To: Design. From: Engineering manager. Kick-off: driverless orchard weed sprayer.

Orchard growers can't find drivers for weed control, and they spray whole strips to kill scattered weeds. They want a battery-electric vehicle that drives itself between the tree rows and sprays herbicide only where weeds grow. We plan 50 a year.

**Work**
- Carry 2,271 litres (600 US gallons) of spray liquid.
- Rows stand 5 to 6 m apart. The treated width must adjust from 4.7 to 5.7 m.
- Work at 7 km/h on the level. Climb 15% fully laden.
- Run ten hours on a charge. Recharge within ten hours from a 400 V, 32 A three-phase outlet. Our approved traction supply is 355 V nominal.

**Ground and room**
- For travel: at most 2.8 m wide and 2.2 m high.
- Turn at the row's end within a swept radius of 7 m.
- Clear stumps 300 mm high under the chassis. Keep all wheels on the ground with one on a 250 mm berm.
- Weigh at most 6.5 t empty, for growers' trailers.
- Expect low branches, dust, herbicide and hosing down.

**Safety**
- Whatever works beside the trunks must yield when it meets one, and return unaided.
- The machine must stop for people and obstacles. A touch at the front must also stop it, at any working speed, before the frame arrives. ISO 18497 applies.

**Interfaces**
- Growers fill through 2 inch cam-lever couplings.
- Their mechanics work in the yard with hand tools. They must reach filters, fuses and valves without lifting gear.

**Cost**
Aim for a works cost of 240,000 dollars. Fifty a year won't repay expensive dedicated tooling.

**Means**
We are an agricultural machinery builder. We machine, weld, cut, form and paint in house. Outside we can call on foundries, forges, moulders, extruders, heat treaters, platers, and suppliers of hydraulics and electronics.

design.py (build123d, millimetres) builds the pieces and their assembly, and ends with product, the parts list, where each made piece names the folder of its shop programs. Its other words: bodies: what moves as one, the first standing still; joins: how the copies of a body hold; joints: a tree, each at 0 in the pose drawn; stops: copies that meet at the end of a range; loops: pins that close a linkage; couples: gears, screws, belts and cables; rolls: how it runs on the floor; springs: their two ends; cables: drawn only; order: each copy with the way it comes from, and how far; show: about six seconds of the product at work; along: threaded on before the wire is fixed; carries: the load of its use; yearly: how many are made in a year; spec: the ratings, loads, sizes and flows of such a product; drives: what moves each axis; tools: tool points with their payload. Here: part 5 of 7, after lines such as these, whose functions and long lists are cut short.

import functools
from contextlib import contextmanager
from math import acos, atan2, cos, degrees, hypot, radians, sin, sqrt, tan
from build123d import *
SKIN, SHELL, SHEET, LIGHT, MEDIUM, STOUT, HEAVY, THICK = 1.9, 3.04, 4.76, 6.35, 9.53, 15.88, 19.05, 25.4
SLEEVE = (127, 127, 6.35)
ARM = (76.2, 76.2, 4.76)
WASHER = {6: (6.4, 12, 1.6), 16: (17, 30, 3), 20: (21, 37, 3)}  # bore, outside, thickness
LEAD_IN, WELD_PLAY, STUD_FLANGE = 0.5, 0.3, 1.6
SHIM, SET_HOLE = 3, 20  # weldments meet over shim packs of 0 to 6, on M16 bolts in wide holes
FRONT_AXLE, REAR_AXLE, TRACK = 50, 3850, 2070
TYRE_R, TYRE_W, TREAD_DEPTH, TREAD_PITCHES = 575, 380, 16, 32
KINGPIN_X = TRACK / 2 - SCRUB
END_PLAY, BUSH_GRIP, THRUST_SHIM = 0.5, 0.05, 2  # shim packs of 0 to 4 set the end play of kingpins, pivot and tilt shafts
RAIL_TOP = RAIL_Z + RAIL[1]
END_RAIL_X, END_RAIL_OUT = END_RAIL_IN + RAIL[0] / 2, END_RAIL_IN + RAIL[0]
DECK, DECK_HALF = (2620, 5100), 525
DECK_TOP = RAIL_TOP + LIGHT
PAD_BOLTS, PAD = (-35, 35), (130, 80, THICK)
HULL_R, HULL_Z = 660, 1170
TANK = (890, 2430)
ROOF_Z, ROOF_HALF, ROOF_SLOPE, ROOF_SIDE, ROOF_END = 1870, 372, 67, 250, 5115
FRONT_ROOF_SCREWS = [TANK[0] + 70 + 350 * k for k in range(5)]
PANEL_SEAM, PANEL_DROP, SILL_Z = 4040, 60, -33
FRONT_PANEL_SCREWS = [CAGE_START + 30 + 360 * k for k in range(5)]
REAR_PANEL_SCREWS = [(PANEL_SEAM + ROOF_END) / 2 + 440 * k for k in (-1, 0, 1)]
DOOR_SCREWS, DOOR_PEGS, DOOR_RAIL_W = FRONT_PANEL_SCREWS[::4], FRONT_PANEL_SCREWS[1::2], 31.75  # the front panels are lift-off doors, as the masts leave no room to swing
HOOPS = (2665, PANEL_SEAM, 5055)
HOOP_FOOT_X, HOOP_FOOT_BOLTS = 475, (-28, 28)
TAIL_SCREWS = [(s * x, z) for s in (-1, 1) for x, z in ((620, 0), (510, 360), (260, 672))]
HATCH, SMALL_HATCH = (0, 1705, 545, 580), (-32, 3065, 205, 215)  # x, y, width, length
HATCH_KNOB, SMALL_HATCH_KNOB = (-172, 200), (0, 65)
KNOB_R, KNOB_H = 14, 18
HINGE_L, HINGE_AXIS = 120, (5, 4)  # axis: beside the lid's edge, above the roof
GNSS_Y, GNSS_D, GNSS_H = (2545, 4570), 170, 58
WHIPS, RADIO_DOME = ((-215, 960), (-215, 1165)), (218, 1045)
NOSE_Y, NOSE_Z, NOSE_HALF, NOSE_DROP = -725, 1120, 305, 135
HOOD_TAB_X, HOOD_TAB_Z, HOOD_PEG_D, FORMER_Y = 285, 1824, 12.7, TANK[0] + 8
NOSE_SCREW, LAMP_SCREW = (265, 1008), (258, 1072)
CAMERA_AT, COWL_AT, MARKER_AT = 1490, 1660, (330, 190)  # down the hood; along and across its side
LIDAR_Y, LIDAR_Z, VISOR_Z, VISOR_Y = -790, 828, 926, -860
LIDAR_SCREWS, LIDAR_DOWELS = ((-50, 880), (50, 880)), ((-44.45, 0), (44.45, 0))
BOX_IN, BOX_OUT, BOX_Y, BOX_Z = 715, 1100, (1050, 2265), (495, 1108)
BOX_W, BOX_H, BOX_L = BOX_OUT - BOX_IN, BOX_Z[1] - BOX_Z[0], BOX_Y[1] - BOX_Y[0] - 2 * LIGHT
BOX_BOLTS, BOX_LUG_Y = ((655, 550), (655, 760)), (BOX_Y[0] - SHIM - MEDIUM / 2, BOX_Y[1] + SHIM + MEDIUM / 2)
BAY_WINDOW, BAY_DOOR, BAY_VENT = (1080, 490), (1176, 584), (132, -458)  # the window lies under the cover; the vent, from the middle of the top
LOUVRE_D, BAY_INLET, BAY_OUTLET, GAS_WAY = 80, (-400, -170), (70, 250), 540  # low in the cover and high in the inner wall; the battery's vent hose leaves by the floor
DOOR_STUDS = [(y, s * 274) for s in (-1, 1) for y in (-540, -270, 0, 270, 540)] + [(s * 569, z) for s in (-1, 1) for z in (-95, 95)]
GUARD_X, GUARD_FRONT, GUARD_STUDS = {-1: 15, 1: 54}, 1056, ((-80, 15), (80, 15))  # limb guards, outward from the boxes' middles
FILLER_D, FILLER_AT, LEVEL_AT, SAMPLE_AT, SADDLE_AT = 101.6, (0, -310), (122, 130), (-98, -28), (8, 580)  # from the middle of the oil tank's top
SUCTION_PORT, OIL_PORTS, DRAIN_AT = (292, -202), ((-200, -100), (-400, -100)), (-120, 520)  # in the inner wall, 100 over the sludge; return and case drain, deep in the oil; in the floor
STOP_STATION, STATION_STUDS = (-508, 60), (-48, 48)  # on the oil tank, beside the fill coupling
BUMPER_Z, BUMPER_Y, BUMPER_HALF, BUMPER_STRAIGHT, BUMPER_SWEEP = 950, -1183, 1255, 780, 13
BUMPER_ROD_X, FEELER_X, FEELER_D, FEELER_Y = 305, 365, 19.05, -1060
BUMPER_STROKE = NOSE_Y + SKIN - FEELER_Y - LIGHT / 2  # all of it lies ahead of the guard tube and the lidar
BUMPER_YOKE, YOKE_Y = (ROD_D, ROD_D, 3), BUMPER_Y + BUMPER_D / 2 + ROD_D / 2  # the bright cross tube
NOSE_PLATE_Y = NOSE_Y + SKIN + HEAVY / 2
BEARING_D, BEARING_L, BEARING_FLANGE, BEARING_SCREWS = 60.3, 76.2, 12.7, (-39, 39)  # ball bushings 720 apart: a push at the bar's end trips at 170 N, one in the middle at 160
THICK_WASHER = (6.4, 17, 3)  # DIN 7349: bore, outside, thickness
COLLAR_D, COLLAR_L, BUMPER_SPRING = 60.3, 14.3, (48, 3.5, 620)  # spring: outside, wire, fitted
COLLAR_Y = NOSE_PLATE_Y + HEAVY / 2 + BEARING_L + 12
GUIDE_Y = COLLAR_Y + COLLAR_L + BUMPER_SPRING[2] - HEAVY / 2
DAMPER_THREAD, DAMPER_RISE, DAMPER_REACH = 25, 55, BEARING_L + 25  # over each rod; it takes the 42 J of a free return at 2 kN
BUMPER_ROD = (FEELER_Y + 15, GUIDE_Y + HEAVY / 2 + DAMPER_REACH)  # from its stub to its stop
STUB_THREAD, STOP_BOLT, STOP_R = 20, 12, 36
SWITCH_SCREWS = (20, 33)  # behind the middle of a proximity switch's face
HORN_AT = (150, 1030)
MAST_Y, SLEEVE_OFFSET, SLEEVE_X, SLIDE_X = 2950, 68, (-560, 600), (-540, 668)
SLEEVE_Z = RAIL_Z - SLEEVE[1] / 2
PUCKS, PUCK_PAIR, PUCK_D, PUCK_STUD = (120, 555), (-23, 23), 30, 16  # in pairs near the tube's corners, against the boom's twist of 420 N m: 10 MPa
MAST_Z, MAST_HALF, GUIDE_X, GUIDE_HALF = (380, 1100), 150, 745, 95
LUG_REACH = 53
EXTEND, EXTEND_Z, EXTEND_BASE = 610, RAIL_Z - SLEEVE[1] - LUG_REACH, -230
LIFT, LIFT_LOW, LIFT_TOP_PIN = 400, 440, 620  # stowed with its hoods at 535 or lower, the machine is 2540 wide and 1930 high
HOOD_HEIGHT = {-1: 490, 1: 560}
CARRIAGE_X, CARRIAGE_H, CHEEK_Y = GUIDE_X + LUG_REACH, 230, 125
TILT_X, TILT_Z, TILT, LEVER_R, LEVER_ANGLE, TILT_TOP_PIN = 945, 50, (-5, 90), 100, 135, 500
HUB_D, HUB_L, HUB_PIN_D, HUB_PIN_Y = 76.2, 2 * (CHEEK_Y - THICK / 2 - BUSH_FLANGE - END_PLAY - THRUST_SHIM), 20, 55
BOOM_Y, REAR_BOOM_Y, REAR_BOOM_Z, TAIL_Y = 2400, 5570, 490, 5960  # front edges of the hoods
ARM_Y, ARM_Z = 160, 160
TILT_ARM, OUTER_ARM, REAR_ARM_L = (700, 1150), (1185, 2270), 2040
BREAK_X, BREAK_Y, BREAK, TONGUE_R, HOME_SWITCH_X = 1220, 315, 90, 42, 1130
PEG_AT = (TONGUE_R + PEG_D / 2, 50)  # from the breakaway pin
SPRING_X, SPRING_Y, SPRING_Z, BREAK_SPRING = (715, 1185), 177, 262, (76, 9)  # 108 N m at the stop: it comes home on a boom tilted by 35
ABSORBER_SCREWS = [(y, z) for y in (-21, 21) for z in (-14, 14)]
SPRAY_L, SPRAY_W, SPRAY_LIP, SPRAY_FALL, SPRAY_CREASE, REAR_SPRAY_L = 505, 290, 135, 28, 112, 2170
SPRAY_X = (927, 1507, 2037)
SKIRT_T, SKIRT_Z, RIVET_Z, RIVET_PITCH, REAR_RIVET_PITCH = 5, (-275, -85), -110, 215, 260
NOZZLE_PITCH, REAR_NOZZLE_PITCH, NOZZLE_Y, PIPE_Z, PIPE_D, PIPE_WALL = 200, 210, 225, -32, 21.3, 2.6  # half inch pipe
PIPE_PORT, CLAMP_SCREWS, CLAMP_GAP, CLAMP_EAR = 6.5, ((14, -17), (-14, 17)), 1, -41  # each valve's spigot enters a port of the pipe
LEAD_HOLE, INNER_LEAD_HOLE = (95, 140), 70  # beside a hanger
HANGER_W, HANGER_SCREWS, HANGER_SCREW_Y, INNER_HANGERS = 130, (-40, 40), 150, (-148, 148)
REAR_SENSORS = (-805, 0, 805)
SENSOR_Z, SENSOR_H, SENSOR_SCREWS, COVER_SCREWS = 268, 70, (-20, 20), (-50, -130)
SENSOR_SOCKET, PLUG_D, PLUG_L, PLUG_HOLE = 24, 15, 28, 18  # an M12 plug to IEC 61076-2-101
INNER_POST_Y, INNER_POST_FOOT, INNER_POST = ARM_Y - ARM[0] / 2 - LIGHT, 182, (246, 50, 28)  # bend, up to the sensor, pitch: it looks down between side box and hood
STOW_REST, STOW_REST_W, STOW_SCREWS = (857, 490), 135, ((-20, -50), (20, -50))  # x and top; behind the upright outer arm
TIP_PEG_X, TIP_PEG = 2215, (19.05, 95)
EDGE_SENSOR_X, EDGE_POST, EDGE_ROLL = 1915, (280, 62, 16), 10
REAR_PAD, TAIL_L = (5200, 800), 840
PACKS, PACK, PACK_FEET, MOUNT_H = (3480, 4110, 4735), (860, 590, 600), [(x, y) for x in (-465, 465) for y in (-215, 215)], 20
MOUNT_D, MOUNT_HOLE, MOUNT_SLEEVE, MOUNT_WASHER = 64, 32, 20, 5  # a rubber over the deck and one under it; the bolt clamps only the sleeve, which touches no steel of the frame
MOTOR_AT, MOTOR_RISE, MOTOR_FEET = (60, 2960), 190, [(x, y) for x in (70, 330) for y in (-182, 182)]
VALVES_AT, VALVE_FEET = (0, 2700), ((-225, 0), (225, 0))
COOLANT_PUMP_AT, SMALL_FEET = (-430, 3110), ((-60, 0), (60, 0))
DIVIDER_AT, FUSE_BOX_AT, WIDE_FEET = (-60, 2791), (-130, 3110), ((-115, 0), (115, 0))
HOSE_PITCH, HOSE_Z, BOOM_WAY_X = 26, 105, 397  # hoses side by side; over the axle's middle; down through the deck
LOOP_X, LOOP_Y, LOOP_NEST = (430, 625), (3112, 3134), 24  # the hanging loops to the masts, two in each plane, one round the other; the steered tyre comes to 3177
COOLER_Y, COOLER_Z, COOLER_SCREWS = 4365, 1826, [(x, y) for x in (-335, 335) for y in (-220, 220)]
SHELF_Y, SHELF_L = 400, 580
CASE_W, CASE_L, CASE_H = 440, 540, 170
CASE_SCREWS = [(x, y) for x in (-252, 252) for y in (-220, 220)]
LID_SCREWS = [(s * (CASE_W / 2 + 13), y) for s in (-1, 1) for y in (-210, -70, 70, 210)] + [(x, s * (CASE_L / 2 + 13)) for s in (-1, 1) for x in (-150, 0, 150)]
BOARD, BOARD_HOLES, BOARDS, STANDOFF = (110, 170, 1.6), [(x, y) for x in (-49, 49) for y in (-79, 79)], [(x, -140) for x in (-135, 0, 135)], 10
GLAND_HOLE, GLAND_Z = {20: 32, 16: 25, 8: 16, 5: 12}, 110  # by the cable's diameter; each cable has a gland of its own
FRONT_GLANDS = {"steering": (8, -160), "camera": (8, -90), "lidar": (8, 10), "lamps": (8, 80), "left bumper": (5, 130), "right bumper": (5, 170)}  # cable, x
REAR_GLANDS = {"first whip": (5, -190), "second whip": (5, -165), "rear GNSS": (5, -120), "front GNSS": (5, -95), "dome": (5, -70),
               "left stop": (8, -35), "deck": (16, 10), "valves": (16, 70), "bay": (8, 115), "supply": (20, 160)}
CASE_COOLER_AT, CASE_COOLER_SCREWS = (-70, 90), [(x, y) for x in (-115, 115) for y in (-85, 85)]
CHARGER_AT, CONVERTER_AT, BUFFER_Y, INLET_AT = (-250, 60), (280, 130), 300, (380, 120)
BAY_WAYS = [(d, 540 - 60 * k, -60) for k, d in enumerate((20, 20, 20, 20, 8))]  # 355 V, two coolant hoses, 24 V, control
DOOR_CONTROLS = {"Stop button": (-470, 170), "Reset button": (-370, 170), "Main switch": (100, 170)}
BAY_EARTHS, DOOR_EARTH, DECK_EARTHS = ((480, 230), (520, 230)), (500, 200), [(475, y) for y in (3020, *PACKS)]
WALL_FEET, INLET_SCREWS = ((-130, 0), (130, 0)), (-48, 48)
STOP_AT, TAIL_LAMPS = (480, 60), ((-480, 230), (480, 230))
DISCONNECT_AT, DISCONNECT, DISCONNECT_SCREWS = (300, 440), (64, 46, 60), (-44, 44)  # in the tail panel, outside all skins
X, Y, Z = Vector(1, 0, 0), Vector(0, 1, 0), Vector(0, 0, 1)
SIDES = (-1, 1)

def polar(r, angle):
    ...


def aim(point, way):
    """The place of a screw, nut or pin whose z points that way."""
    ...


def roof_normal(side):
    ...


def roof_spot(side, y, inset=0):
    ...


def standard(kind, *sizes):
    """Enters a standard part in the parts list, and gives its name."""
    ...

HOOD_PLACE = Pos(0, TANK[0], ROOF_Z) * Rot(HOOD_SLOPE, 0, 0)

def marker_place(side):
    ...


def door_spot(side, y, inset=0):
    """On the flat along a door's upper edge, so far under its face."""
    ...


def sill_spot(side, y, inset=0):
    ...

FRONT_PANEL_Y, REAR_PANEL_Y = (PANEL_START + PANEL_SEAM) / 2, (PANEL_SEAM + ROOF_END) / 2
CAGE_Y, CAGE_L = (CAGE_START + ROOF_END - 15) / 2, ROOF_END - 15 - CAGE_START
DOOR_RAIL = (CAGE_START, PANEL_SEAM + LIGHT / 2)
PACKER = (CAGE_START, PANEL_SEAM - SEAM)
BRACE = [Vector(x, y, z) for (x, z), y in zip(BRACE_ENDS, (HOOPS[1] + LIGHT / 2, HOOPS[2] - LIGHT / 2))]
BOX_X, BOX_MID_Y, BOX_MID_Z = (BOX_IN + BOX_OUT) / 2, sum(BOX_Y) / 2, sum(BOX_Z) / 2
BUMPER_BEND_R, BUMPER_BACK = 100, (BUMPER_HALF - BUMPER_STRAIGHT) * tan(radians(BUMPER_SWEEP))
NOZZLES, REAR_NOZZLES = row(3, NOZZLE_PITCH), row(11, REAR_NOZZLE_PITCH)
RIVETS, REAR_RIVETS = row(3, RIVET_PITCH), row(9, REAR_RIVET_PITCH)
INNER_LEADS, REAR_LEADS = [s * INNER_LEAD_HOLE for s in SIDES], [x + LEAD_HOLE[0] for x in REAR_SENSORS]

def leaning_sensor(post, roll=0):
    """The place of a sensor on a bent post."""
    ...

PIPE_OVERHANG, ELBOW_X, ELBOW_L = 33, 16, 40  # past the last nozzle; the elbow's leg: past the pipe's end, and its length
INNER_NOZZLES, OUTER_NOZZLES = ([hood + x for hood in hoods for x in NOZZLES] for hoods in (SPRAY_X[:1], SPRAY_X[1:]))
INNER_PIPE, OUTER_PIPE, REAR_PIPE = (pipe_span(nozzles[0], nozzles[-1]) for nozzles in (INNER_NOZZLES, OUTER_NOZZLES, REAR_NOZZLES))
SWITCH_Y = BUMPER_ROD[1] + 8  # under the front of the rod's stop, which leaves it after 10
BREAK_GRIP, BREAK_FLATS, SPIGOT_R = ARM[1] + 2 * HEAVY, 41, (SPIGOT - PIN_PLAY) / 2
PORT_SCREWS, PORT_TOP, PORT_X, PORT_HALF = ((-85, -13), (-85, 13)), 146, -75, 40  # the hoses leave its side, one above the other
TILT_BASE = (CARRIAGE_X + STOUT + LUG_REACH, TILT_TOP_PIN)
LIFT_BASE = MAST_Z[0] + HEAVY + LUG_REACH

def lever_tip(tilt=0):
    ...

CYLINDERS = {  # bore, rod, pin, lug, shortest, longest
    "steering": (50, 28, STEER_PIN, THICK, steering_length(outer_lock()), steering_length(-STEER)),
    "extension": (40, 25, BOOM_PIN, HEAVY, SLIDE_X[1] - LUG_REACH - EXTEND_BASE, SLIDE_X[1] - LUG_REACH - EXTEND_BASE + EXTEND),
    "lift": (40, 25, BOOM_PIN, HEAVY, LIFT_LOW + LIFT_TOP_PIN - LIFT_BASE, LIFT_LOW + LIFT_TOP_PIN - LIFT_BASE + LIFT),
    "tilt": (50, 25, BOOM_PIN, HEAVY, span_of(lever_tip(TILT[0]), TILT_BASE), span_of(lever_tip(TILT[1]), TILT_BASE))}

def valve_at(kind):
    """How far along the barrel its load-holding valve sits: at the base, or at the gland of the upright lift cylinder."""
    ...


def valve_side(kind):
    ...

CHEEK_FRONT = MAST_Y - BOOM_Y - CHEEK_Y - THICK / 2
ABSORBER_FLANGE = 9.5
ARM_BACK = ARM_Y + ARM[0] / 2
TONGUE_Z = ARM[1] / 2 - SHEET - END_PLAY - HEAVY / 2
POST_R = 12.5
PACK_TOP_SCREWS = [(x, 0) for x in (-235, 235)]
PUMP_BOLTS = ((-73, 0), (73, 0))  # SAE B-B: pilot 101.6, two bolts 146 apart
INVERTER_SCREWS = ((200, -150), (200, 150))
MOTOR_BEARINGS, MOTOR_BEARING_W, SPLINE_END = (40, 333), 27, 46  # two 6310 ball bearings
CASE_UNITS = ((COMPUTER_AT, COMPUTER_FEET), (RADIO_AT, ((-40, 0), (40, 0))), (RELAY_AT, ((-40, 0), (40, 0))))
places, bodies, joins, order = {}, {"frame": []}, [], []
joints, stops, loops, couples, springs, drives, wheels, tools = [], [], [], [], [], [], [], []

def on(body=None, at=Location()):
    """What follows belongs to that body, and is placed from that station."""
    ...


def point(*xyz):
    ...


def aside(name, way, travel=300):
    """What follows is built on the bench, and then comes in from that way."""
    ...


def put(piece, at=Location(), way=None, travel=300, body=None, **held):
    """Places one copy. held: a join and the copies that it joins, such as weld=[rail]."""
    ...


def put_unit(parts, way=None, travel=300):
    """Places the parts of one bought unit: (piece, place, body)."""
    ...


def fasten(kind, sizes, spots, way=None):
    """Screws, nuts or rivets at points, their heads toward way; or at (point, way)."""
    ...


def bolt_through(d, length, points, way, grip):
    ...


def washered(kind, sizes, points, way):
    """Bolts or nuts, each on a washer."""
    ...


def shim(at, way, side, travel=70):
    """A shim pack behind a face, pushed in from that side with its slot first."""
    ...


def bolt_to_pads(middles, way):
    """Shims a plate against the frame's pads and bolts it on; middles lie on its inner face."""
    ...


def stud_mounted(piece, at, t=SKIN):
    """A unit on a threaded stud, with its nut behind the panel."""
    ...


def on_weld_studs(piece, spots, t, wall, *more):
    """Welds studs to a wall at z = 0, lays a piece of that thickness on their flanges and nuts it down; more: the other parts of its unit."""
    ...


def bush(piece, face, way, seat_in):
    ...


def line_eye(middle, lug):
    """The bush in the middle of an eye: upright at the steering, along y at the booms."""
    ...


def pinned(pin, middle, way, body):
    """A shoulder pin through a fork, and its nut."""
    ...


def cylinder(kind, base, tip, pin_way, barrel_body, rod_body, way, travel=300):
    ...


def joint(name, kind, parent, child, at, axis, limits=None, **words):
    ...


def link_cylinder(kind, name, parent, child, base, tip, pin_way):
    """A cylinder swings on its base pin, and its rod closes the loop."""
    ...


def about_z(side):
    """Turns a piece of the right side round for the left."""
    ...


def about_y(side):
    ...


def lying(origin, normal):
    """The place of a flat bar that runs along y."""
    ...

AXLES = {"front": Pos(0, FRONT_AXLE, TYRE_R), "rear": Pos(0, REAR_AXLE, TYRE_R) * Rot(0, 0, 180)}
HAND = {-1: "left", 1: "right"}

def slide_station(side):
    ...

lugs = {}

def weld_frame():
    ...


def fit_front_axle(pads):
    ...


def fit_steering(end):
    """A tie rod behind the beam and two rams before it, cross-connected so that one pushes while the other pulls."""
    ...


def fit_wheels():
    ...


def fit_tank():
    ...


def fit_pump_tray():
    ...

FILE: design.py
# ---------------------------------------------------------------- power pack, cage and cooler
def fit_power_pack():
    for x, y in DECK_EARTHS:
        put("Earth lug", Plane((x, y, DECK_TOP), Y, Z).location, Z, 20)
        fasten("Button screw", (6, 8), [(x, y, DECK_TOP + SKIN)], Z)
    for piece, (x, y), feet in (("Valve block", VALVES_AT, VALVE_FEET), ("Coolant pump", COOLANT_PUMP_AT, SMALL_FEET), ("Flow divider", DIVIDER_AT, WIDE_FEET), ("Fuse box", FUSE_BOX_AT, WIDE_FEET)):
        put(piece, Pos(x, y, DECK_TOP), [Z * 15, Y * 400, Z * 600] if piece == "Valve block" else Z, 500)
        heads = [(x + dx, y, DECK_TOP + 8) for dx, _ in feet]
        if piece in ("Valve block", "Flow divider"):
            fasten("Cap screw", (8, 25), heads, Z)
            fasten("Lock nut", (8,), [(u, v, RAIL_TOP) for u, v, _ in heads], -Z)
        else:
            fasten("Cap screw", (6, 16), heads, Z)
    with on(at=Pos(*MOTOR_AT, DECK_TOP)):
        with aside("power pack", Z, 900):
            axis = Pos(0, 0, MOTOR_RISE)
            motor = put_unit([("Main stator", axis, "frame"), ("Main rotor", axis, "main rotor"), ("Main motor", Location(), "frame")] + [("Main bearing", axis * Pos(x, 0, 0), "frame") for x in MOTOR_BEARINGS])
            put_unit([("Pump stack", axis, "frame"), ("Pump shaft", axis, "main rotor")], -X)
            fasten("Bolt", (12, 40), [(-16, y, MOTOR_RISE) for y, _ in PUMP_BOLTS], -X)
            put("Inverter", Pos(INVERTER_SCREWS[0][0], 0, 2 * MOTOR_RISE), Z)
            fasten("Bolt", (8, 20), [(x, y, 2 * MOTOR_RISE + 6) for x, y in INVERTER_SCREWS], Z)
        bolt_through(12, 45, [(x, y, 20) for x, y in MOTOR_FEET], Z, 20 + LIGHT)
        joint("main rotor", "hinge", "frame", "main rotor", (0, 0, MOTOR_RISE), X)
    joins.append([motor[0], motor[2], "press"])
    drives.append({"joint": "main rotor", "by": motor[:2], "rated": 175, "peak": 270, "speed": 18000})  # 55 kW at 3000 rpm; the peak is both pumps at full pressure
    for pack in PACKS:
        with on(at=Pos(0, pack, DECK_TOP + MOUNT_H)):
            for x, y in PACK_FEET:
                put("Pack mount", Pos(x, y, -MOUNT_H), Z, 50)
            put("Battery pack", way=Z, travel=900)
            under = -2 * MOUNT_H - LIGHT
            for x, y in PACK_FEET:
                put("Rebound rubber", aim((x, y, under + MOUNT_H), -Z), -Z, 50)
                put("Mount sleeve", aim((x, y, under), -Z), [-Z * 85, Vector(x, -45, 0) / 2])
            bolt_through(12, 90, [(x, y, 20) for x, y in PACK_FEET], Z, 20 - under + MOUNT_WASHER)
    for pack, unit in ((PACKS[0], ["Junction box"]), (PACKS[2], ["Chiller", "Chiller boot"])):
        with on(at=Pos(0, pack, DECK_TOP + MOUNT_H + PACK[2])):
            put_unit([(piece, Location(), "frame") for piece in unit], Z)
            fasten("Bolt", (8, 20), [(x, y, 6) for x, y in PACK_TOP_SCREWS], Z)
    with aside("cage", Z, 1000):
        hoops, bars = [], []
        for y in HOOPS:
            with aside(f"hoop {y}", -Z if hoops else None, 1000):
                hoops.append(put("Hoop", Pos(0, y, HULL_Z)))
                for s in SIDES:
                    put("Hoop foot", Pos(s * HOOP_FOOT_X, y, DECK_TOP + LIGHT / 2), -Z, weld=hoops[-1:])
            joins.extend([hoops[-1], bar, "weld"] for bar in bars)
            with on(at=Pos(0, 0, HULL_Z)):
                bars = bars or [put("Panel bar", lying(*roof_spot(s, CAGE_Y, 2 * SKIN + LIGHT / 2)), roof_normal(s), weld=hoops) for s in SIDES]
        for s in SIDES:
            put("Panel bar", lying((s * (HULL_R - SKIN - LIGHT / 2), CAGE_Y, HULL_Z + SILL_Z), X * s), X * s, weld=hoops)
            centre, out = door_spot(s, sum(DOOR_RAIL) / 2, SKIN + LIGHT / 2)
            put("Door rail", lying(centre + Z * HULL_Z, out), out, weld=hoops[:2])
            put("Cooler bar", Pos(s * COOLER_SCREWS[-1][0], sum(HOOPS[1:]) / 2, COOLER_Z + LIGHT / 2), Z, weld=hoops[1:])
            foot, sill = (Vector(s * end.X, end.Y, end.Z) for end in BRACE)
            along = (sill - foot).normalized()
            put("Hoop brace", Plane(foot, Y - along * along.Y, along).location, Z, weld=hoops[1:])
        put_unit([(piece, Pos(0, COOLER_Y, COOLER_Z), "frame") for piece in ("Cooler", "Cooler fan", "Cooler boot")], -Z, 900)
        fasten("Bolt", (8, 20), [(x, COOLER_Y + y, COOLER_Z + LIGHT) for x, y in COOLER_SCREWS], Z)
    feet = [Vector(s * HOOP_FOOT_X, y + dy, DECK_TOP + LIGHT) for s in SIDES for y in HOOPS for dy in HOOP_FOOT_BOLTS]
    fasten("Bolt", (10, 25), feet, Z)
    for at in feet:
        put(standard("Lock nut", 10), aim(at - Z * 2 * LIGHT, -Z), -Z, 70)  # from under the deck's lip

# ---------------------------------------------------------------- booms; y and z count from the hoods' front edge and top
def hang_hood(name, piece, x, hangers, rivets, leads):
    """Rivets the skirts to a hood and screws it under its hangers."""
    skirt = "Rear skirt" if piece == "Rear spray hood" else "Skirt"
    with on(at=Pos(x, 0, 0)):
        with aside(name, -Z, 200):
            hood = put(piece)
            for u in leads:
                put("Grommet", aim((u, LEAD_HOLE[1], -SKIN), -Z), -Z, 20, press=[hood])
            for face, inward in ((0, Y), (SPRAY_W, -Y)):
                put(skirt, Pos(Y * face + inward * (SKIN + SKIRT_T / 2)), -Z)
                put(skirt + " strip", Pos(Y * face + inward * (1.5 * SKIN + SKIRT_T)), -Z)
                fasten("Rivet", (5, 2 * SKIN + SKIRT_T), [(u, face, RIVET_Z) for u in rivets], -inward)
        fasten("Button screw", (6, 8), [(u + du, HANGER_SCREW_Y, -SKIN) for u in hangers for du in HANGER_SCREWS], -Z)


def fit_spray_bar(name, piece, span, side, nozzles):
    """The valves are clamped on their pipe and tested on the bench; the bar is then lifted into its hoods.
    It is fed at its first end; the inner pipe feeds the outer one from its last."""
    first, last = (Vector(side * x, NOZZLE_Y, PIPE_Z) for x in span)
    valves = []
    with aside(name, -Z, 300):
        pipe = put(piece, Pos(first) * about_z(side))
        if span != INNER_PIPE:
            put("Pipe plug", aim(last, X * side), X * side, 30, weld=[pipe])
        for x in nozzles:
            with on(at=Pos(side * x, NOZZLE_Y, -SKIN)):
                valves.append(put("Nozzle valve", way=-Z, travel=30, clamp=[pipe]))
                put("Nozzle clamp", way=Z, travel=30, clamp=[pipe])
                fasten("Cap screw", (4, 20), [(u, v, CLAMP_EAR) for u, v in CLAMP_SCREWS], -Z)
    fasten("Button screw", (6, 12), [(side * x, NOZZLE_Y, 0) for x in nozzles], Z)
    for end, out in [(first, -X * side)] + [(last, X * side)] * (span == INNER_PIPE):
        put("Hose elbow", Plane(end, out, -Y if span == REAR_PIPE else Z).location, out, 30, clamp=[pipe])
    return valves


def fit_sensor(at):
    with on(at=at):
        put("Weed sensor", way=-Y, travel=200)
        fasten("Cap screw", (8, 20), [(0, LIGHT, z) for z in SENSOR_SCREWS], Y)
        put("Sensor plug", aim((SENSOR_SOCKET, 0, 0), Y), Y, 40)
        put("Sensor cover", Pos(0, 0, SENSOR_H / 2), Z, 80)
        fasten("Button screw", (6, 12), [(0, y, SENSOR_H / 2 + SKIN) for y in COVER_SCREWS], Z)


def cap_arm(arm, x, way, piece="Arm cap"):
    return put(piece, Pos(x + way * LIGHT / 2, ARM_Y, ARM_Z), X * way, 40, weld=[arm])


def fit_carriage(side):
    """In the slide's station, where x runs outward."""
    hand, height = HAND[side], HOOD_HEIGHT[side]
    slide, carriage, tilt, barrel, rod = (f"{hand} {part}" for part in ("slide", "carriage", "tilt arm", "tilt barrel", "tilt rod"))
    lift_base, lift_tip = (GUIDE_X, 0, LIFT_BASE), (GUIDE_X, 0, height + LIFT_TOP_PIN)
    tilt_base, tilt_tip = ((x, 0, height + z) for x, z in (TILT_BASE, lever_tip()))
    with on(carriage), aside(carriage, X, 400):
        back = put("Carriage plate", Pos(CARRIAGE_X + STOUT / 2, 0, height))
        eyes = [(at, put("Cylinder lug", Pos(*at) * about_z(way), -X * way, weld=[back])) for at, way in ((lift_tip, 1), (tilt_base, -1))]
        shelves = [put("Carriage shelf", Pos(GUIDE_X, 0, height + z), -X, weld=[back]) for z in (HEAVY / 2, CARRIAGE_H - HEAVY / 2)]
        cheeks = {s: put("Carriage cheek", Pos(TILT_X, s * CHEEK_Y, height + TILT_Z), X, weld=[back]) for s in SIDES}
        for s in SIDES:
            bush("Small bush", (GUIDE_X, s * GUIDE_HALF, height + HEAVY), Z, shelves[0])
            bush("Small bush", (GUIDE_X, s * GUIDE_HALF, height + CARRIAGE_H - HEAVY), -Z, shelves[1])
            bush("Large bush", (TILT_X, s * (CHEEK_Y - THICK / 2), height + TILT_Z), -Y * s, cheeks[s])
        for eye in eyes:
            line_eye(*eye)
        lift_ram = cylinder("Lift", lift_base, lift_tip, Y, f"{hand} lift barrel", f"{hand} lift rod", -X)
        pinned("Cylinder pin", lift_tip, Y, f"{hand} lift rod")
        tilt_ram = cylinder("Tilt", tilt_base, tilt_tip, Y, barrel, rod, X)
        pinned("Cylinder pin", tilt_base, Y, barrel)
        with on(tilt), aside(f"{hand} lever", X, 250):
            hub = put("Lever hub", Pos(TILT_X, 0, height + TILT_Z) * Rot(-90 * side, 0, 0))
            line_eye(tilt_tip, put("Tilt lever", Pos(TILT_X, 0, height + TILT_Z), Y, weld=[hub]))
        pinned("Cylinder pin", tilt_tip, Y, rod)
        for s in SIDES:
            put("Thrust shims", aim((TILT_X, s * (HUB_L / 2 + END_PLAY), height + TILT_Z), Y * s), X, 120)
    pinned("Cylinder pin", lift_base, Y, f"{hand} lift barrel")
    for s in SIDES:
        put("Guide rod", Pos(GUIDE_X, s * GUIDE_HALF, MAST_Z[0] + HEAVY), Z, 780)
        washered("Lock nut", (20,), [(GUIDE_X, s * GUIDE_HALF, MAST_Z[0])], -Z)
    joint(f"{hand} lift", "slide", slide, carriage, (GUIDE_X, 0, height), Z, (LIFT_LOW - height, LIFT_LOW + LIFT - height))
    joint(f"{hand} tilt", "hinge", carriage, tilt, (TILT_X, 0, height + TILT_Z), -Y, TILT)
    link_cylinder("lift", f"{hand} lift", slide, carriage, lift_base, lift_tip, Y)
    link_cylinder("tilt", f"{hand} tilt", carriage, tilt, tilt_base, tilt_tip, Y)
    drives.append({"joint": f"{hand} lift", "by": lift_ram, "rated": 6000, "peak": 7500, "speed": 50, "brake": True})  # 40 bore, relieved at 60 bar
    drives.append({"joint": f"{hand} tilt", "by": tilt_ram, "rated": 1500, "peak": 2000, "speed": 10, "brake": True})  # 50 bore on 66 of lever
    return hub


def fit_tilt_arm(side, hub):
    hand = HAND[side]
    shaft_at = Pos(side * TILT_X, MAST_Y - BOOM_Y, TILT_Z)
    with on(f"{hand} tilt arm"):
        with aside(f"{hand} tilt arm", -Y, 500):
            arm = put("Tilt arm", Pos(side * sum(TILT_ARM) / 2, ARM_Y, ARM_Z) * about_z(side))
            cap_arm(arm, side * TILT_ARM[0], -side)
            cap_arm(arm, side * TILT_ARM[1], side, "Stop cap")
            plates = [put("Shaft plate", Pos(side * TILT_X, ARM_Y + s * (ARM[0] + HEAVY) / 2, TILT_Z), Y * s, weld=[arm]) for s in SIDES]
            shaft = put("Tilt shaft", shaft_at * Rot(-90, 0, 0), Y, 200, weld=plates)
            tongues = {s: put("Hinge tongue", Pos(side * BREAK_X, BREAK_Y, ARM_Z + s * TONGUE_Z) * about_y(side), Z * s, 60, weld=[arm]) for s in SIDES}
            for x in INNER_HANGERS:
                put("Hood hanger", Pos(side * SPRAY_X[0] + x, 0, 0), -Y, weld=[arm])
            put("Inner post", Pos(side * TILT_X, INNER_POST_Y, 0), -Y, weld=[arm, plates[0]])
            put("Long spring post", Pos(side * SPRING_X[0], SPRING_Y, SPRING_Z), Z, weld=[arm])
            for s in SIDES:
                bush("Small bush", (side * BREAK_X, BREAK_Y, ARM_Z + s * (TONGUE_Z + HEAVY / 2)), Z * s, tongues[s])
            with on(at=Pos(side * (TILT_ARM[1] + LIGHT), ARM_Y, ARM_Z) * about_z(side)):
                buffer = put("Shock absorber", way=X, travel=120)
                fasten("Button screw", (6, 16), [(ABSORBER_FLANGE, y, z) for y, z in ABSORBER_SCREWS], X)
            fit_switch(Pos(side * HOME_SWITCH_X, ARM_Y, ARM_Z + ARM[1] / 2) * Rot(0, 0, 90 * side))
            hang_hood(f"{hand} inner hood", "Inner spray hood", side * SPRAY_X[0], INNER_HANGERS, RIVETS, INNER_LEADS)
            fit_spray_bar(f"{hand} inner bar", "Inner pipe", INNER_PIPE, side, INNER_NOZZLES)
            fit_sensor(Pos(side * TILT_X, INNER_POST_Y, 0) * leaning_sensor(INNER_POST))
        put("Hub pin", shaft_at * Pos(0, HUB_PIN_Y, 0), -Z, 120, press=[hub, shaft])
    return buffer, tongues[1]


def fit_switch(at):
    with on(at=at):
        put("Proximity switch", way=Z, travel=30)
        fasten("Cap screw", (4, 16), [(0, y, 8) for y in SWITCH_SCREWS], Z)


def fit_outer_arm(side, buffer, tongue):
    hand = HAND[side]
    body, pin = f"{hand} outer arm", Vector(side * BREAK_X, BREAK_Y, ARM_Z)
    with on(body):
        with aside(body, X * side, 300):
            arm = put("Outer arm", Pos(side * sum(OUTER_ARM) / 2, ARM_Y, ARM_Z))
            butt, _ = [cap_arm(arm, side * x, side * s) for x, s in zip(OUTER_ARM, SIDES)]
            forks = [put(piece, Pos(pin + Z * s * (ARM[1] + HEAVY) / 2) * about_y(side), Z * s, weld=[arm]) for s, piece in ((-1, "Lower hinge fork"), (1, "Upper hinge fork"))]
            peg = put("Stop peg", Pos(pin + Vector(side * PEG_AT[0], PEG_AT[1])), Z, weld=forks)
            put("Short spring post", Pos(side * SPRING_X[1], SPRING_Y, SPRING_Z), Z, weld=forks[1:])
            put("Home flag", Pos(side * SPRING_X[1], SPRING_Y, ARM_Z + BREAK_GRIP / 2 + SHELL / 2) * about_y(side), Z, weld=forks[1:])
            for x in SPRAY_X[1:]:
                put("Hood hanger", Pos(side * x, 0, 0), -Y, weld=[arm])
            put("Tip peg", Pos(side * TIP_PEG_X, ARM_Y, ARM_Z + ARM[1] / 2), Z, weld=[arm])
            put("Sensor post", Pos(side * SPRAY_X[1], ARM_BACK + LIGHT / 2, 0), Y, weld=[arm])
            put(f"{hand.capitalize()} edge post", Pos(side * EDGE_SENSOR_X, ARM_BACK, 0), Y, weld=[arm])
            for k in (1, 2):
                hang_hood(f"{hand} hood {k}", "Spray hood", side * SPRAY_X[k], [0], RIVETS, LEAD_HOLE[:1])
            valves = fit_spray_bar(f"{hand} outer bar", "Outer pipe", OUTER_PIPE, side, OUTER_NOZZLES)
            fit_sensor(Pos(side * SPRAY_X[1], ARM_BACK, SENSOR_Z))
            fit_sensor(Pos(side * EDGE_SENSOR_X, ARM_BACK, 0) * leaning_sensor(EDGE_POST, -side * EDGE_ROLL))
        put("Breakaway pin", Pos(pin + Z * BREAK_GRIP / 2), Z, 170)
        washered("Lock nut", (20,), [pin - Z * BREAK_GRIP / 2], -Z)
    fixed, swung = (Vector(side * x, SPRING_Y, SPRING_Z) for x in SPRING_X)
    pull = (swung - fixed).normalized()
    spring = put("Breakaway spring", Plane(fixed + pull * POST_R, Y, pull).location, Z, 100, body=f"{hand} tilt arm")
    springs.append({"copy": spring, "from": [f"{hand} tilt arm", point(*fixed + pull * POST_R)], "to": [body, point(*swung - pull * POST_R)]})
    joint(f"{hand} breakaway", "hinge", f"{hand} tilt arm", body, pin, Z * side, (0, BREAK))
    stops.extend([{"joint": f"{hand} breakaway", "at": 0, "between": [butt, buffer]}, {"joint": f"{hand} breakaway", "at": BREAK, "between": [peg, tongue]}])
    tools.append({"on": valves[-1], "at": point(side * (SPRAY_X[2] + NOZZLES[-1]), NOZZLE_Y, -SKIN - 92), "payload_kg": 1})  # a boom carries only the liquid in its pipes


def slide_bearings(*walls):
    """Along the sleeve, its wall, and the place on that wall's inner face."""
    return [(x, wall, aim(Vector(x, -SLEEVE_OFFSET, SLEEVE_Z) + wall * (SLEEVE[0] / 2 - SLEEVE[2]) + wall.cross(X) * across, -wall)) for x in PUCKS for wall in walls for across in PUCK_PAIR]


def fit_boom(side, sleeve):
    hand = HAND[side]
    slide, station, boom = f"{hand} slide", slide_station(side), Pos(0, BOOM_Y, HOOD_HEIGHT[side])
    with on(at=station):
        for x, wall, at in slide_bearings(Y, -Z):
            put("Wear puck", at, [-wall * 7, X * (SLEEVE_X[1] + 60 - x)], press=[sleeve])
        base, tip = (EXTEND_BASE, -SLEEVE_OFFSET, EXTEND_Z), (SLIDE_X[1] - LUG_REACH, -SLEEVE_OFFSET, EXTEND_Z)
        line_eye(base, lugs[hand])
        with on(slide), aside(slide, X, 1300):
            tube = put("Slide tube", Pos(sum(SLIDE_X) / 2, -SLEEVE_OFFSET, SLEEVE_Z))
            mast = put("Mast plate", Pos(SLIDE_X[1] + HEAVY / 2, 0, sum(MAST_Z) / 2), X, weld=[tube])
            back_eye = put("Cylinder lug", Pos(*tip), -X, weld=[mast])
            foot = put("Mast foot", Pos(GUIDE_X, 0, MAST_Z[0] + HEAVY / 2), X, weld=[mast])
            foot_eye = put("Cylinder lug", Pos(GUIDE_X, 0, LIFT_BASE) * Rot(0, 90, 0), X, weld=[foot])
            put("Mast head", Pos(GUIDE_X, 0, MAST_Z[1] - HEAVY / 2), X, weld=[mast])
            put("Hose guide", Pos(LOOP_X[1] + LOOP_NEST / 2, side * (sum(LOOP_Y) / 2 - MAST_Y), 820) * Rot(90 - 90 * side, 0, 0), -X, weld=[mast])
            line_eye(tip, back_eye)
            line_eye((GUIDE_X, 0, LIFT_BASE), foot_eye)
            hub = fit_carriage(side)
            with on(at=station.inverse() * boom):
                buffer, tongue = fit_tilt_arm(side, hub)
                with on(f"{hand} carriage", Pos(side * STOW_REST[0], CHEEK_FRONT, STOW_REST[1])):
                    put("Stow rest", way=Z, travel=100)
                    fasten("Bolt", (8, 25), [(x, -LIGHT, z) for x, z in STOW_SCREWS], -Y)
        for _, wall, at in slide_bearings(-Y, Z):
            put("Wear screw", at, wall, 30)
        ram = cylinder("Extension", base, tip, Y, f"{hand} extension barrel", f"{hand} extension rod", -Z)
        pinned("Cylinder pin", base, -Y, f"{hand} extension barrel")
        pinned("Cylinder pin", tip, -Y, f"{hand} extension rod")
        joint(f"{hand} extension", "slide", "frame", slide, (SLEEVE_X[1], -SLEEVE_OFFSET, SLEEVE_Z), X, (0, EXTEND))
        link_cylinder("extension", f"{hand} extension", "frame", slide, base, tip, Y)
    drives.append({"joint": f"{hand} extension", "by": ram, "rated": 5000, "peak": 6200, "speed": 50, "brake": True})  # 40/25, relieved at 50 bar going out and 100 coming in
    with on(at=boom):
        fit_outer_arm(side, buffer, tongue)


def fit_rear_boom():
    bracket_x = END_RAIL_OUT + PAD[2] + SHIM + MEDIUM / 2
    with aside("rear boom", Y, 400), on(at=Pos(0, REAR_BOOM_Y, REAR_BOOM_Z)):
        arm = put("Rear arm", Pos(0, ARM_Y, ARM_Z))
        brackets = [put("Tail bracket", Pos(s * bracket_x, REAR_PAD[0] - REAR_BOOM_Y, REAR_PAD[1] - REAR_BOOM_Z), X * s, 800, weld=[arm]) for s in SIDES]
        tail = Vector(0, TAIL_Y - 50 - REAR_BOOM_Y, ARM_Z)
        tube = put("Tail tube", Pos(tail), X, 900, weld=brackets)
        for s in SIDES:
            cap_arm(arm, s * REAR_ARM_L / 2, s)
        for x in REAR_SENSORS:
            put("Hood hanger", Pos(x, 0, 0), -Y, weld=[arm])
            put("Sensor post", Pos(x, ARM_BACK + LIGHT / 2, 0), Z, weld=[arm])
        for s in SIDES:
            bush("Pipe cap", tail + X * s * TAIL_L / 2, X * s, tube)
        hang_hood("rear hood", "Rear spray hood", 0, REAR_SENSORS, REAR_RIVETS, REAR_LEADS)
        fit_spray_bar("rear bar", "Rear pipe", REAR_PIPE, -1, REAR_NOZZLES)
        for x in REAR_SENSORS:
            fit_sensor(Pos(x, ARM_BACK, SENSOR_Z))
    for s in SIDES:
        bolt_to_pads([(s * (bracket_x - MEDIUM / 2), *REAR_PAD)], X * s)


# ---------------------------------------------------------------- side boxes, controls and bumper
def fit_limb_guard(piece, side, top):
    with on(at=Pos(side * (BOX_X + GUARD_X[side]), GUARD_FRONT, BOX_Z[1])):
        on_weld_studs(piece, GUARD_STUDS, SKIN, top)


def gland(d, at, way, wall):
    put({20: "Hose gland", 16: "Cable gland", 8: "Lead gland", 5: "Small gland"}[d], aim(at, way), way, 30, press=[wall])


def earth_stud(face, wall):
    with on(at=face.location):
        on_weld_studs("Earth lug", [(0, 0)], SKIN, wall)


def fill_oil_tank(floor, ends):
    wall, top = -BOX_W / 2, BOX_H / 2
    put("Suction port", Plane((wall, -SUCTION_PORT[0], SUCTION_PORT[1]), Z, -X).location, -X, 40, weld=[floor])
    for y, z in OIL_PORTS:
        put("Oil port", Plane((wall, -y, z), Z, -X).location, -X, 40, weld=[floor])
    put("Tank plug", aim((-DRAIN_AT[0], -DRAIN_AT[1], -top), -Z), -Z, 30, weld=[floor])
    lid = put("Oil tank top", way=X + Z, weld=[floor, *ends])
    put("Oil filler", Pos(-FILLER_AT[0], -FILLER_AT[1], top), Z, weld=[lid])
    put("Tank plug", Pos(-SAMPLE_AT[0], -SAMPLE_AT[1], top), Z, 30, weld=[lid])
    put("Sensor boss", Pos(-LEVEL_AT[0], -LEVEL_AT[1], top), Z, 30, weld=[lid])
    put("Level sensor", Pos(-LEVEL_AT[0], -LEVEL_AT[1], top + 14), Z, 450)
    with on(at=Pos(-SADDLE_AT[0] - 27, -SADDLE_AT[1], top)):
        on_weld_studs("Cable saddle", [(0, 0)], SKIN, lid)
    with on(at=Plane((-wall, -STOP_STATION[0], STOP_STATION[1]), Y, X).location):
        on_weld_studs("Stop station", [(x, 0) for x in STATION_STUDS], SHELL, lid, "Stop knob")
    return lid


def fill_charger_bay(floor, ends):
    """It is welded shut but for its window, through which the units go in."""
    wall, top = -BOX_W / 2, BOX_H / 2
    lid = put("Charger bay top", way=X + Z, weld=[floor, *ends])
    put("Sensor boss", Pos(*BAY_VENT, top), Z, 30, weld=[lid])
    put("Bay vent", Pos(*BAY_VENT, top + 14), Z, 30)
    for y, z in BAY_EARTHS:
        earth_stud(Plane((wall + SHEET, y, z), -Z, X), floor)
    for d, y, z in BAY_WAYS:
        gland(d, (wall, y, z), -X, floor)
    gland(8, (0, GAS_WAY, -top), -Z, floor)
    put("Bay louvre", Plane((wall, *BAY_OUTLET), Y, -X).location, -X, 30, press=[floor])
    put("Buffer battery", Plane((0, BUFFER_Y, SHEET - top), Y, Z).location, [Z * 70, X * 400])
    fasten("Bolt", (8, 16), [(0, BUFFER_Y + dy, -top) for dy, _ in WALL_FEET], -Z)
    for piece, (y, z) in (("Charger", CHARGER_AT), ("Converter", CONVERTER_AT)):
        put(piece, Plane((wall + SHEET, y, z), Y, X).location, X, 400)
        fasten("Bolt", (8, 16), [(wall, y + dy, z) for dy, _ in WALL_FEET], -X)
    with on(at=Plane((-wall, 0, 0), Y, X).location):
        for y, z in DOOR_STUDS:
            put("Weld stud", Pos(y, z, 0), Z, 20, weld=[lid])
        put("Bay gasket", way=Z, travel=20, glue=[lid])
        with on(at=Pos(0, 0, STUD_FLANGE)):
            with aside("bay cover", Z, 200):
                cover = put("Charger bay cover")
                earth_stud(Plane((*DOOR_EARTH, 0), -Y, -Z), cover)
                put("Bay louvre", Pos(*BAY_INLET, SHELL), Z, 30, press=[cover])
                for piece, at in DOOR_CONTROLS.items():
                    stud_mounted(piece, Pos(*at, SHELL), SHELL)
                with on(at=Pos(*INLET_AT, SHELL)):
                    put("Charge inlet", way=Z, travel=100)
                    fasten("Button screw", (6, 16), [(x, 0, 5) for x in INLET_SCREWS], Z)
                    fasten("Lock nut", (6,), [(x, 0, -SHELL) for x in INLET_SCREWS], -Z)
            fasten("Dome nut", (6,), [(y, z, SHELL) for y, z in DOOR_STUDS], Z)
    return lid


def fit_boxes():
    for side, floor_piece, fill, guard in ((-1, "Oil tank floor", fill_oil_tank, "Filler guard"), (1, "Charger bay floor", fill_charger_bay, "Corner guard")):
        with on(at=Pos(side * BOX_X, BOX_MID_Y, BOX_MID_Z) * about_z(side)), aside(f"{HAND[side]} box", X, 500):
            floor = put(floor_piece)
            top = fill(floor, [put("Box end", Pos(0, s * (BOX_L + LIGHT) / 2, 0), Y * s, weld=[floor]) for s in SIDES])
        for y, way in zip(BOX_LUG_Y, (-Y, Y)):
            spots = [Vector(side * x, y, z) for x, z in BOX_BOLTS]
            for at, edge in zip(spots, (-Z, Z)):
                shim(at - way * MEDIUM / 2, way, edge)
            bolt_through(16, 45, [at + way * MEDIUM / 2 for at in spots], way, MEDIUM + SHIM + LIGHT)
        fit_limb_guard(guard, side, top)


def fit_controls():
    with on(at=Pos(0, SHELF_Y, RAIL_TOP + LIGHT)):
        with aside("control case", Z, 400):
            case = put("Control case")
            for x, y in BOARDS:
                for dx, dy in BOARD_HOLES:
                    put(standard("Standoff", 3, STANDOFF), Pos(x + dx, y + dy, 0), -Z, 20, press=[case])
            walls = [put("Case side", Pos(s * (CASE_W + SKIN) / 2, 0, (CASE_H + SKIN) / 2), X * s, weld=[case]) for s in SIDES]
            rim = put("Case rim", Pos(0, 0, CASE_H), Z, weld=[case, *walls])
            for x, y in BOARDS:
                put("Valve board", Pos(x, y, STANDOFF), Z)
                fasten("Button screw", (3, 6), [(x + dx, y + dy, STANDOFF + BOARD[2]) for dx, dy in BOARD_HOLES], Z)
            for piece, ((x, y), feet) in zip(("Computer", "Radio", "Safety relay"), CASE_UNITS):
                put(piece, Pos(x, y, SKIN), Z)
                fasten("Button screw", (6, 12), [(x + dx, y + dy, 0) for dx, dy in feet], -Z)
            for s, glands in zip(SIDES, (FRONT_GLANDS, REAR_GLANDS)):
                for d, x in glands.values():
                    gland(d, (x, s * CASE_L / 2, GLAND_Z), Y * s, case)
        fasten("Button screw", (6, 8), [(x, y, SKIN) for x, y in CASE_SCREWS], Z)
        with on(at=Pos(0, 0, CASE_H + LIGHT)):
            put("Case gasket", way=Z, glue=[rim])
            for x, y in LID_SCREWS:
                put(standard("Washer", 6), Pos(x, y, 0), Z, 20)
            with aside("control lid", Z), on(at=Pos(0, 0, WASHER[6][2])):
                put("Control lid")
                with on(at=Pos(*CASE_COOLER_AT, SKIN)):
                    put("Case cooler", way=Z, travel=60)
                    fasten("Button screw", (6, 12), [(x, y, -SKIN) for x, y in CASE_COOLER_SCREWS], -Z)
            fasten("Button screw", (6, 10), [(x, y, WASHER[6][2] + SKIN) for x, y in LID_SCREWS], Z)


def fit_bumper(nose):
    """The rods go through the front bearings and the collars; then each spring is threaded on from behind, and the rear bearing finds its place on the rod."""
    front, spring_y, back = NOSE_PLATE_Y + HEAVY / 2, COLLAR_Y + COLLAR_L, GUIDE_Y + HEAVY / 2
    put("Horn", aim((HORN_AT[0], front, HORN_AT[1]), Y), Y, 40)
    for s in SIDES:
        put("Rod bearing", Plane((s * BUMPER_ROD_X, front, BUMPER_Z), X, Y).location, Z, 150)
        fasten("Cap screw", (8, 25), [(s * BUMPER_ROD_X + x, front + BEARING_FLANGE, BUMPER_Z) for x in BEARING_SCREWS], Y)
        put("Bumper switch", Pos(s * END_RAIL_X, SWITCH_Y, RAIL_TOP) * about_z(-1), Z, 20)
        fasten("Button screw", (4, 12), [(s * END_RAIL_X, SWITCH_Y - y, RAIL_TOP + 5.5) for y in SWITCH_SCREWS], Z)
    collars = [put("Clamp collar", Plane((s * BUMPER_ROD_X, COLLAR_Y, BUMPER_Z), X, Y).location, Z, 150, body="bumper") for s in SIDES]
    with on("bumper", Pos(0, 0, BUMPER_Z)):
        with aside("bumper", -Y, 1250):
            yoke = put("Bumper yoke", Pos(0, YOKE_Y, 0))
            bar = put("Bumper bar", Pos(0, BUMPER_Y, 0), -Y, weld=[yoke])
            for s in SIDES:
                stub = put("Rod stub", aim((s * BUMPER_ROD_X, BUMPER_ROD[0], 0), -Y), Y, weld=[yoke])
                link = put("Feeler link", Pos(s * BUMPER_ROD_X, FEELER_Y, 0) * about_z(s), Y, 100, weld=[stub])
                put("Feeler rod", Pos(s * FEELER_X, FEELER_Y - LIGHT, 0), Y, weld=[link])
            for s, collar in zip(SIDES, collars):
                put("Bumper rod", Pos(s * BUMPER_ROD_X, BUMPER_ROD[0], 0), Y, 60, clamp=[collar])
        for s in SIDES:
            bush("Bar plug", (s * BUMPER_HALF, BUMPER_Y + BUMPER_BACK, 0), Vector(polar(1, 90 - s * (90 - BUMPER_SWEEP))), bar)
    for x in (s * BUMPER_ROD_X for s in SIDES):
        spring = put("Bumper spring", aim((x, spring_y, BUMPER_Z), Y), Y, 780)
        springs.append({"copy": spring, "from": ["bumper", [x, spring_y, BUMPER_Z]], "to": ["frame", [x, spring_y + BUMPER_SPRING[2], BUMPER_Z]]})
        put("Rod bearing", Plane((x, back, BUMPER_Z), X, Y).location, Y, 300)
        seats = [Vector(x + dx, back + BEARING_FLANGE, BUMPER_Z) for dx in BEARING_SCREWS]
        for at in seats:
            put("Thick washer", aim(at, Y), Y, 80)
        fasten("Cap screw", (6, 30), [at + Y * THICK_WASHER[2] for at in seats], Y)
        damper = put("Return damper", aim((x, back, BUMPER_Z + DAMPER_RISE), Y), Y, 40)
        with on("bumper"):
            stop = put("Rod stop", Pos(x, BUMPER_ROD[1] + HEAVY / 2, BUMPER_Z), Y, 50)
            fasten("Bolt", (STOP_BOLT, 40), [(x, BUMPER_ROD[1] + HEAVY, BUMPER_Z)], Y)
    joint("bumper", "slide", "frame", "bumper", (0, NOSE_PLATE_Y, BUMPER_Z), Y, (0, BUMPER_STROKE))
    stops.extend([{"joint": "bumper", "at": 0, "between": [stop, damper]}, {"joint": "bumper", "at": BUMPER_STROKE, "between": [link, nose]}])


# ---------------------------------------------------------------- the skin
def fit_hatch(piece, hatch, knob, hinge, hinges, roof_sheet):
    """It opens until its hinges meet, or its knob lies on the roof."""
    x, y, width, _ = hatch
    body, axis_x, axis_z = piece.lower(), x + width / 2 + HINGE_AXIS[0], ROOF_Z + HINGE_AXIS[1]
    lid = put(piece, Pos(x, y, ROOF_Z), Z, 50, body=body)
    for dy in hinges:
        base, leaf = put_unit([(f"{hinge} base", Pos(axis_x, y + dy, axis_z), "frame"), (f"{hinge} leaf", Pos(axis_x, y + dy, axis_z), body)], Z, 50)
        joins.extend([[base, roof_sheet, "weld"], [leaf, lid, "weld"]])
    with on(body):
        grip = stud_mounted("Hatch knob", Pos(x + knob[0], y + knob[1], ROOF_Z + SKIN))
    reach, rise = axis_x - x - knob[0] + KNOB_R - 2, SKIN + KNOB_H - HINGE_AXIS[1]
    opened, meeting = 180, [leaf, base]
    if axis_x + reach < ROOF_HALF:
        opened, meeting = round(90 + degrees(acos(-HINGE_AXIS[1] / hypot(reach, rise)) - atan2(rise, reach)) - 0.1, 1), [grip, roof_sheet]
    joint(body, "hinge", "frame", body, (axis_x, y, axis_z), Y, (0, opened), holds_by=[base, leaf])
    stops.extend([{"joint": body, "at": 0, "between": [lid, roof_sheet]}, {"joint": body, "at": opened, "between": meeting}])


def roof_screws(along):
    with on(at=Pos(0, 0, HULL_Z)):
        fasten("Button screw", (6, 12), [roof_spot(s, y) for s in SIDES for y in along])

def fit_skin():
    with on(at=Pos(0, LIDAR_Y, LIDAR_Z)):
        put("Lidar bracket", way=-Y, travel=150)
        fasten("Button screw", (8, 16), [(x, NOSE_Y + SKIN - SHELL - LIDAR_Y, z - LIDAR_Z) for x, z in LIDAR_SCREWS], -Y)
        with aside("lidar", [Z * 6, -Y * 150]):
            lidar = put("Lidar")
            for x, y in LIDAR_DOWELS:
                put(standard("Dowel", 4, 8), Pos(x, y, -3), -Z, 10, press=[lidar])
        fasten("Button screw", (6, 12), [(0, 0, -SHELL)], -Z)
    with aside("hood", [-Y * 35, (Z - Y) * 350]):
        with on(at=HOOD_PLACE):
            hood = put("Hood")
            put("Hood cowl", Pos(0, -COWL_AT, 0), Z, 50, weld=[hood])
        for s in SIDES:
            put("Grommet", aim((s * HOOD_TAB_X, TANK[0] - SKIN, HOOD_TAB_Z), -Y), -Y, 10, press=[hood])
        with on(at=HOOD_PLACE):
            with on(at=Pos(0, -CAMERA_AT, 0)):
                put_unit([("Camera", Location(), "frame"), ("Camera lens", aim((0, -27, 58), (0, -0.6, 0.8)), "frame")], Z, 60)
                fasten("Nut", (16,), [(0, 0, -SKIN)], -Z)
            for s in SIDES:
                stud_mounted("Marker lamp", marker_place(s))
    fasten("Button screw", (8, 16), [(s * NOSE_SCREW[0], NOSE_Y, NOSE_SCREW[1]) for s in SIDES], -Y)
    put("Light bar", Pos(0, NOSE_Y, LAMP_SCREW[1]), -Y, 100)
    fasten("Button screw", (8, 16), [(s * LAMP_SCREW[0], NOSE_Y - 4, LAMP_SCREW[1]) for s in SIDES], -Y)
    with on(at=Pos(0, HOOPS[2] + (LIGHT + SKIN) / 2, HULL_Z)):
        with aside("tail panel", Y, 150):
            put("Tail panel")
            stud_mounted("Stop button", aim((STOP_AT[0], SKIN / 2, STOP_AT[1]), Y))
            for x, z in TAIL_LAMPS:
                stud_mounted("Marker lamp", Plane((x, SKIN / 2, z), X, Y).location)
            with on(at=Plane((DISCONNECT_AT[0], SKIN / 2, DISCONNECT_AT[1]), X, Y).location):
                put("Service disconnect", way=Z, travel=80)
                fasten("Button screw", (6, 16), [(x, 0, 5) for x in DISCONNECT_SCREWS], Z)
                fasten("Lock nut", (6,), [(x, 0, -SKIN) for x in DISCONNECT_SCREWS], -Z)
        fasten("Button screw", (6, 12), [(x, SKIN / 2, z) for x, z in TAIL_SCREWS], Y)
    for s in SIDES:
        put("Rear panel", Pos(0, REAR_PANEL_Y, HULL_Z) * about_z(s), X * s + Z, 400)
        with on(at=Pos(0, 0, HULL_Z)):
            fasten("Button screw", (6, 12), [sill_spot(s, y) for y in REAR_PANEL_SCREWS])
            fasten("Cap screw", (6, 8), [sill_spot(s, y, SKIN) for y in DOOR_PEGS])
            put("Roof packer", lying(*roof_spot(s, sum(PACKER) / 2, 1.5 * SKIN)), roof_normal(s), 50)
    with aside("front roof", Z, 300):
        sheet = put("Front roof", Pos(0, TANK[0], HULL_Z))
        fit_hatch("Hatch", HATCH, HATCH_KNOB, "Hinge", (-170, 170), sheet)
        for x, y in WHIPS:
            stud_mounted("Whip antenna", Pos(x, y, ROOF_Z))
        stud_mounted("Radio dome", Pos(*RADIO_DOME, ROOF_Z))
    roof_screws(FRONT_ROOF_SCREWS)
    with aside("middle roof", Z, 300):
        sheet = put("Middle roof", Pos(0, TANK[0], HULL_Z))
        fit_hatch("Small hatch", SMALL_HATCH, SMALL_HATCH_KNOB, "Light hinge", (0,), sheet)
        stud_mounted("GNSS antenna", Pos(0, GNSS_Y[0], ROOF_Z))
    with aside("rear roof", Z, 300):
        put("Rear roof", Pos(0, TANK[0], HULL_Z))
        stud_mounted("GNSS antenna", Pos(0, GNSS_Y[1], ROOF_Z))
    roof_screws(FRONT_PANEL_SCREWS + REAR_PANEL_SCREWS)
    with on(at=Pos(0, 0, HULL_Z)):
        for s in SIDES:  # the doors go on last, and come off with roof and booms in place
            put(f"{HAND[s].capitalize()} panel", Pos(0, FRONT_PANEL_Y, 0), [X * 15 * s, Z * 700])
            for at, out in [place(s, y) for place in (door_spot, sill_spot) for y in DOOR_SCREWS]:
                put("Door screw", aim(at, out), out, 15)


rock_pads, nose_plate, slide_sleeves = weld_frame()
fit_front_axle(rock_pads)
for axle in AXLES:
    fit_steering(axle)
fit_tank()
fit_power_pack()
fit_pump_tray()
fit_boxes()
for boom_side in SIDES:
    fit_boom(boom_side, slide_sleeves[boom_side])
fit_rear_boom()
fit_bumper(nose_plate)
fit_controls()
fit_skin()
fit_wheels()


OIL, SPRAY, COOLANT, HIGH_VOLTS, LEAD = "black rubber", "#20242a rubber", "#24406e rubber", "#e0681c rubber", "black rubber"
TWIN = 20  # two 1/4 inch hoses and a lead in one sleeve, drawn as one
DUCT_X, DUCT_Z = (530, 554, 578), 740  # on the centre rails, between tank and bolster
PORT_Z, UNDER_DECK, DECK_FRONT = DECK_TOP + 50, (760, 810, 860), DECK[0] - 25
PACK_TOP = DECK_TOP + MOUNT_H + PACK[2]
GLAND_AT, CASE_BACK = RAIL_TOP + LIGHT + GLAND_Z, SHELF_Y + CASE_L / 2 + 66
EARTH, RED = "#6a9a20 rubber", "red rubber"
WHEEL_LOOP, RAM_LOOP = 195, (900, 830)  # from the axle; tops of the front and rear loops
cables = []  # a harness is drawn as its trunk with branches that end on it; P-clips and hose ends are left out


def lay(d, finish, *route):
    """Lays a cable along corners, each rounded to three diameters; a body's name says what the following corners go with.
    Where the body changes the cable lies in a free loop, whose corners have no clip."""
    body, corners = "frame", []
    for step in route:
        if isinstance(step, str):
            body = step
        else:
            corners.append((body, Vector(step)))
    ways = [(b - a).normalized() for (_, a), (_, b) in zip(corners, corners[1:])]
    through = [(*corners[0], ways[0])]
    for (body, at), before, after in zip(corners[1:], ways, ways[1:]):
        reach = 3 * d * tan(radians(before.get_angle(after)) / 2)
        through += [(body, at - before * reach, before), (body, at + after * reach, after)]
    through.append((*corners[-1], ways[-1]))
    through = [stop for stop, last in zip(through, [None] + through) if not last or (stop[1] - last[1]).length > 2]
    cables.append({"d": d, "finish": finish, "through": [[body, [round(c, 1) for c in at], [round(c, 3) for c in way]] for body, at, way in through]})


def socket(copy, at, out, straight):
    """The last two corners of a cable: in front of a socket, and the socket, which is given on the piece."""
    piece, number = copy.rsplit("-", 1)
    return [(places[piece][int(number) - 1] * Pos(Vector(at) + out * length)).position for length in (straight, 0)]


def ram_valve(kind, number, straight=62):
    out = valve_side(kind)
    return socket(f"{kind.capitalize()} barrel-{number}", X * valve_at(kind) + out * (CYLINDERS[kind][0] / 2 + 30), out, straight)


def elbow(number, straight):
    return socket(f"Hose elbow-{number}", (ELBOW_X, 0, -ELBOW_L), -Z, straight)


def wheel_hoses(side):
    """Two pressure hoses, and between them a sleeve with the brake line, the drain and the lead of the speed pickup.
    Front: 800 hang free from the last clip on the rail to the port, which lock and rock take 500 away at most. Rear: 610 from the axle seat, for 440."""
    (x, y), hand, axle_z, port_x = DIVIDER_AT, HAND[side], TYRE_R + HOSE_Z, side * (KINGPIN_X + PORT_X)
    duct, beside = side * DUCT_X[2], side * 440
    for d, g in ((22, -HOSE_PITCH), (TWIN, 0), (22, HOSE_PITCH)):
        z, front, back = TYRE_R + (66 + PORT_TOP) / 2 - g, FRONT_AXLE - WHEEL_LOOP, REAR_AXLE + WHEEL_LOOP
        lay(d, OIL, (x + side * 100, y + g, PORT_Z), (duct, y + g, PORT_Z), (duct, y + g, DUCT_Z - g), (duct, 700, DUCT_Z - g), (beside, 560, 850 - 1.2 * g), (beside, front, 850 - 1.2 * g),
            "front axle", (port_x, front, z), f"front {hand} knuckle", (port_x, FRONT_AXLE - PORT_HALF, z))
        run = x + side * (45 + g)
        lay(d, OIL, (run, y, DECK_TOP), (run, y, UNDER_DECK[1]), (run, 3520, UNDER_DECK[1]), (run, 3720, axle_z), (run, REAR_AXLE - g, axle_z), (side * (410 + g), REAR_AXLE - g, axle_z), (side * 460, back, z + 2 * g),
            (port_x, back, z + 2 * g), f"rear {hand} knuckle", (port_x, REAR_AXLE + PORT_HALF, z + 2 * g))
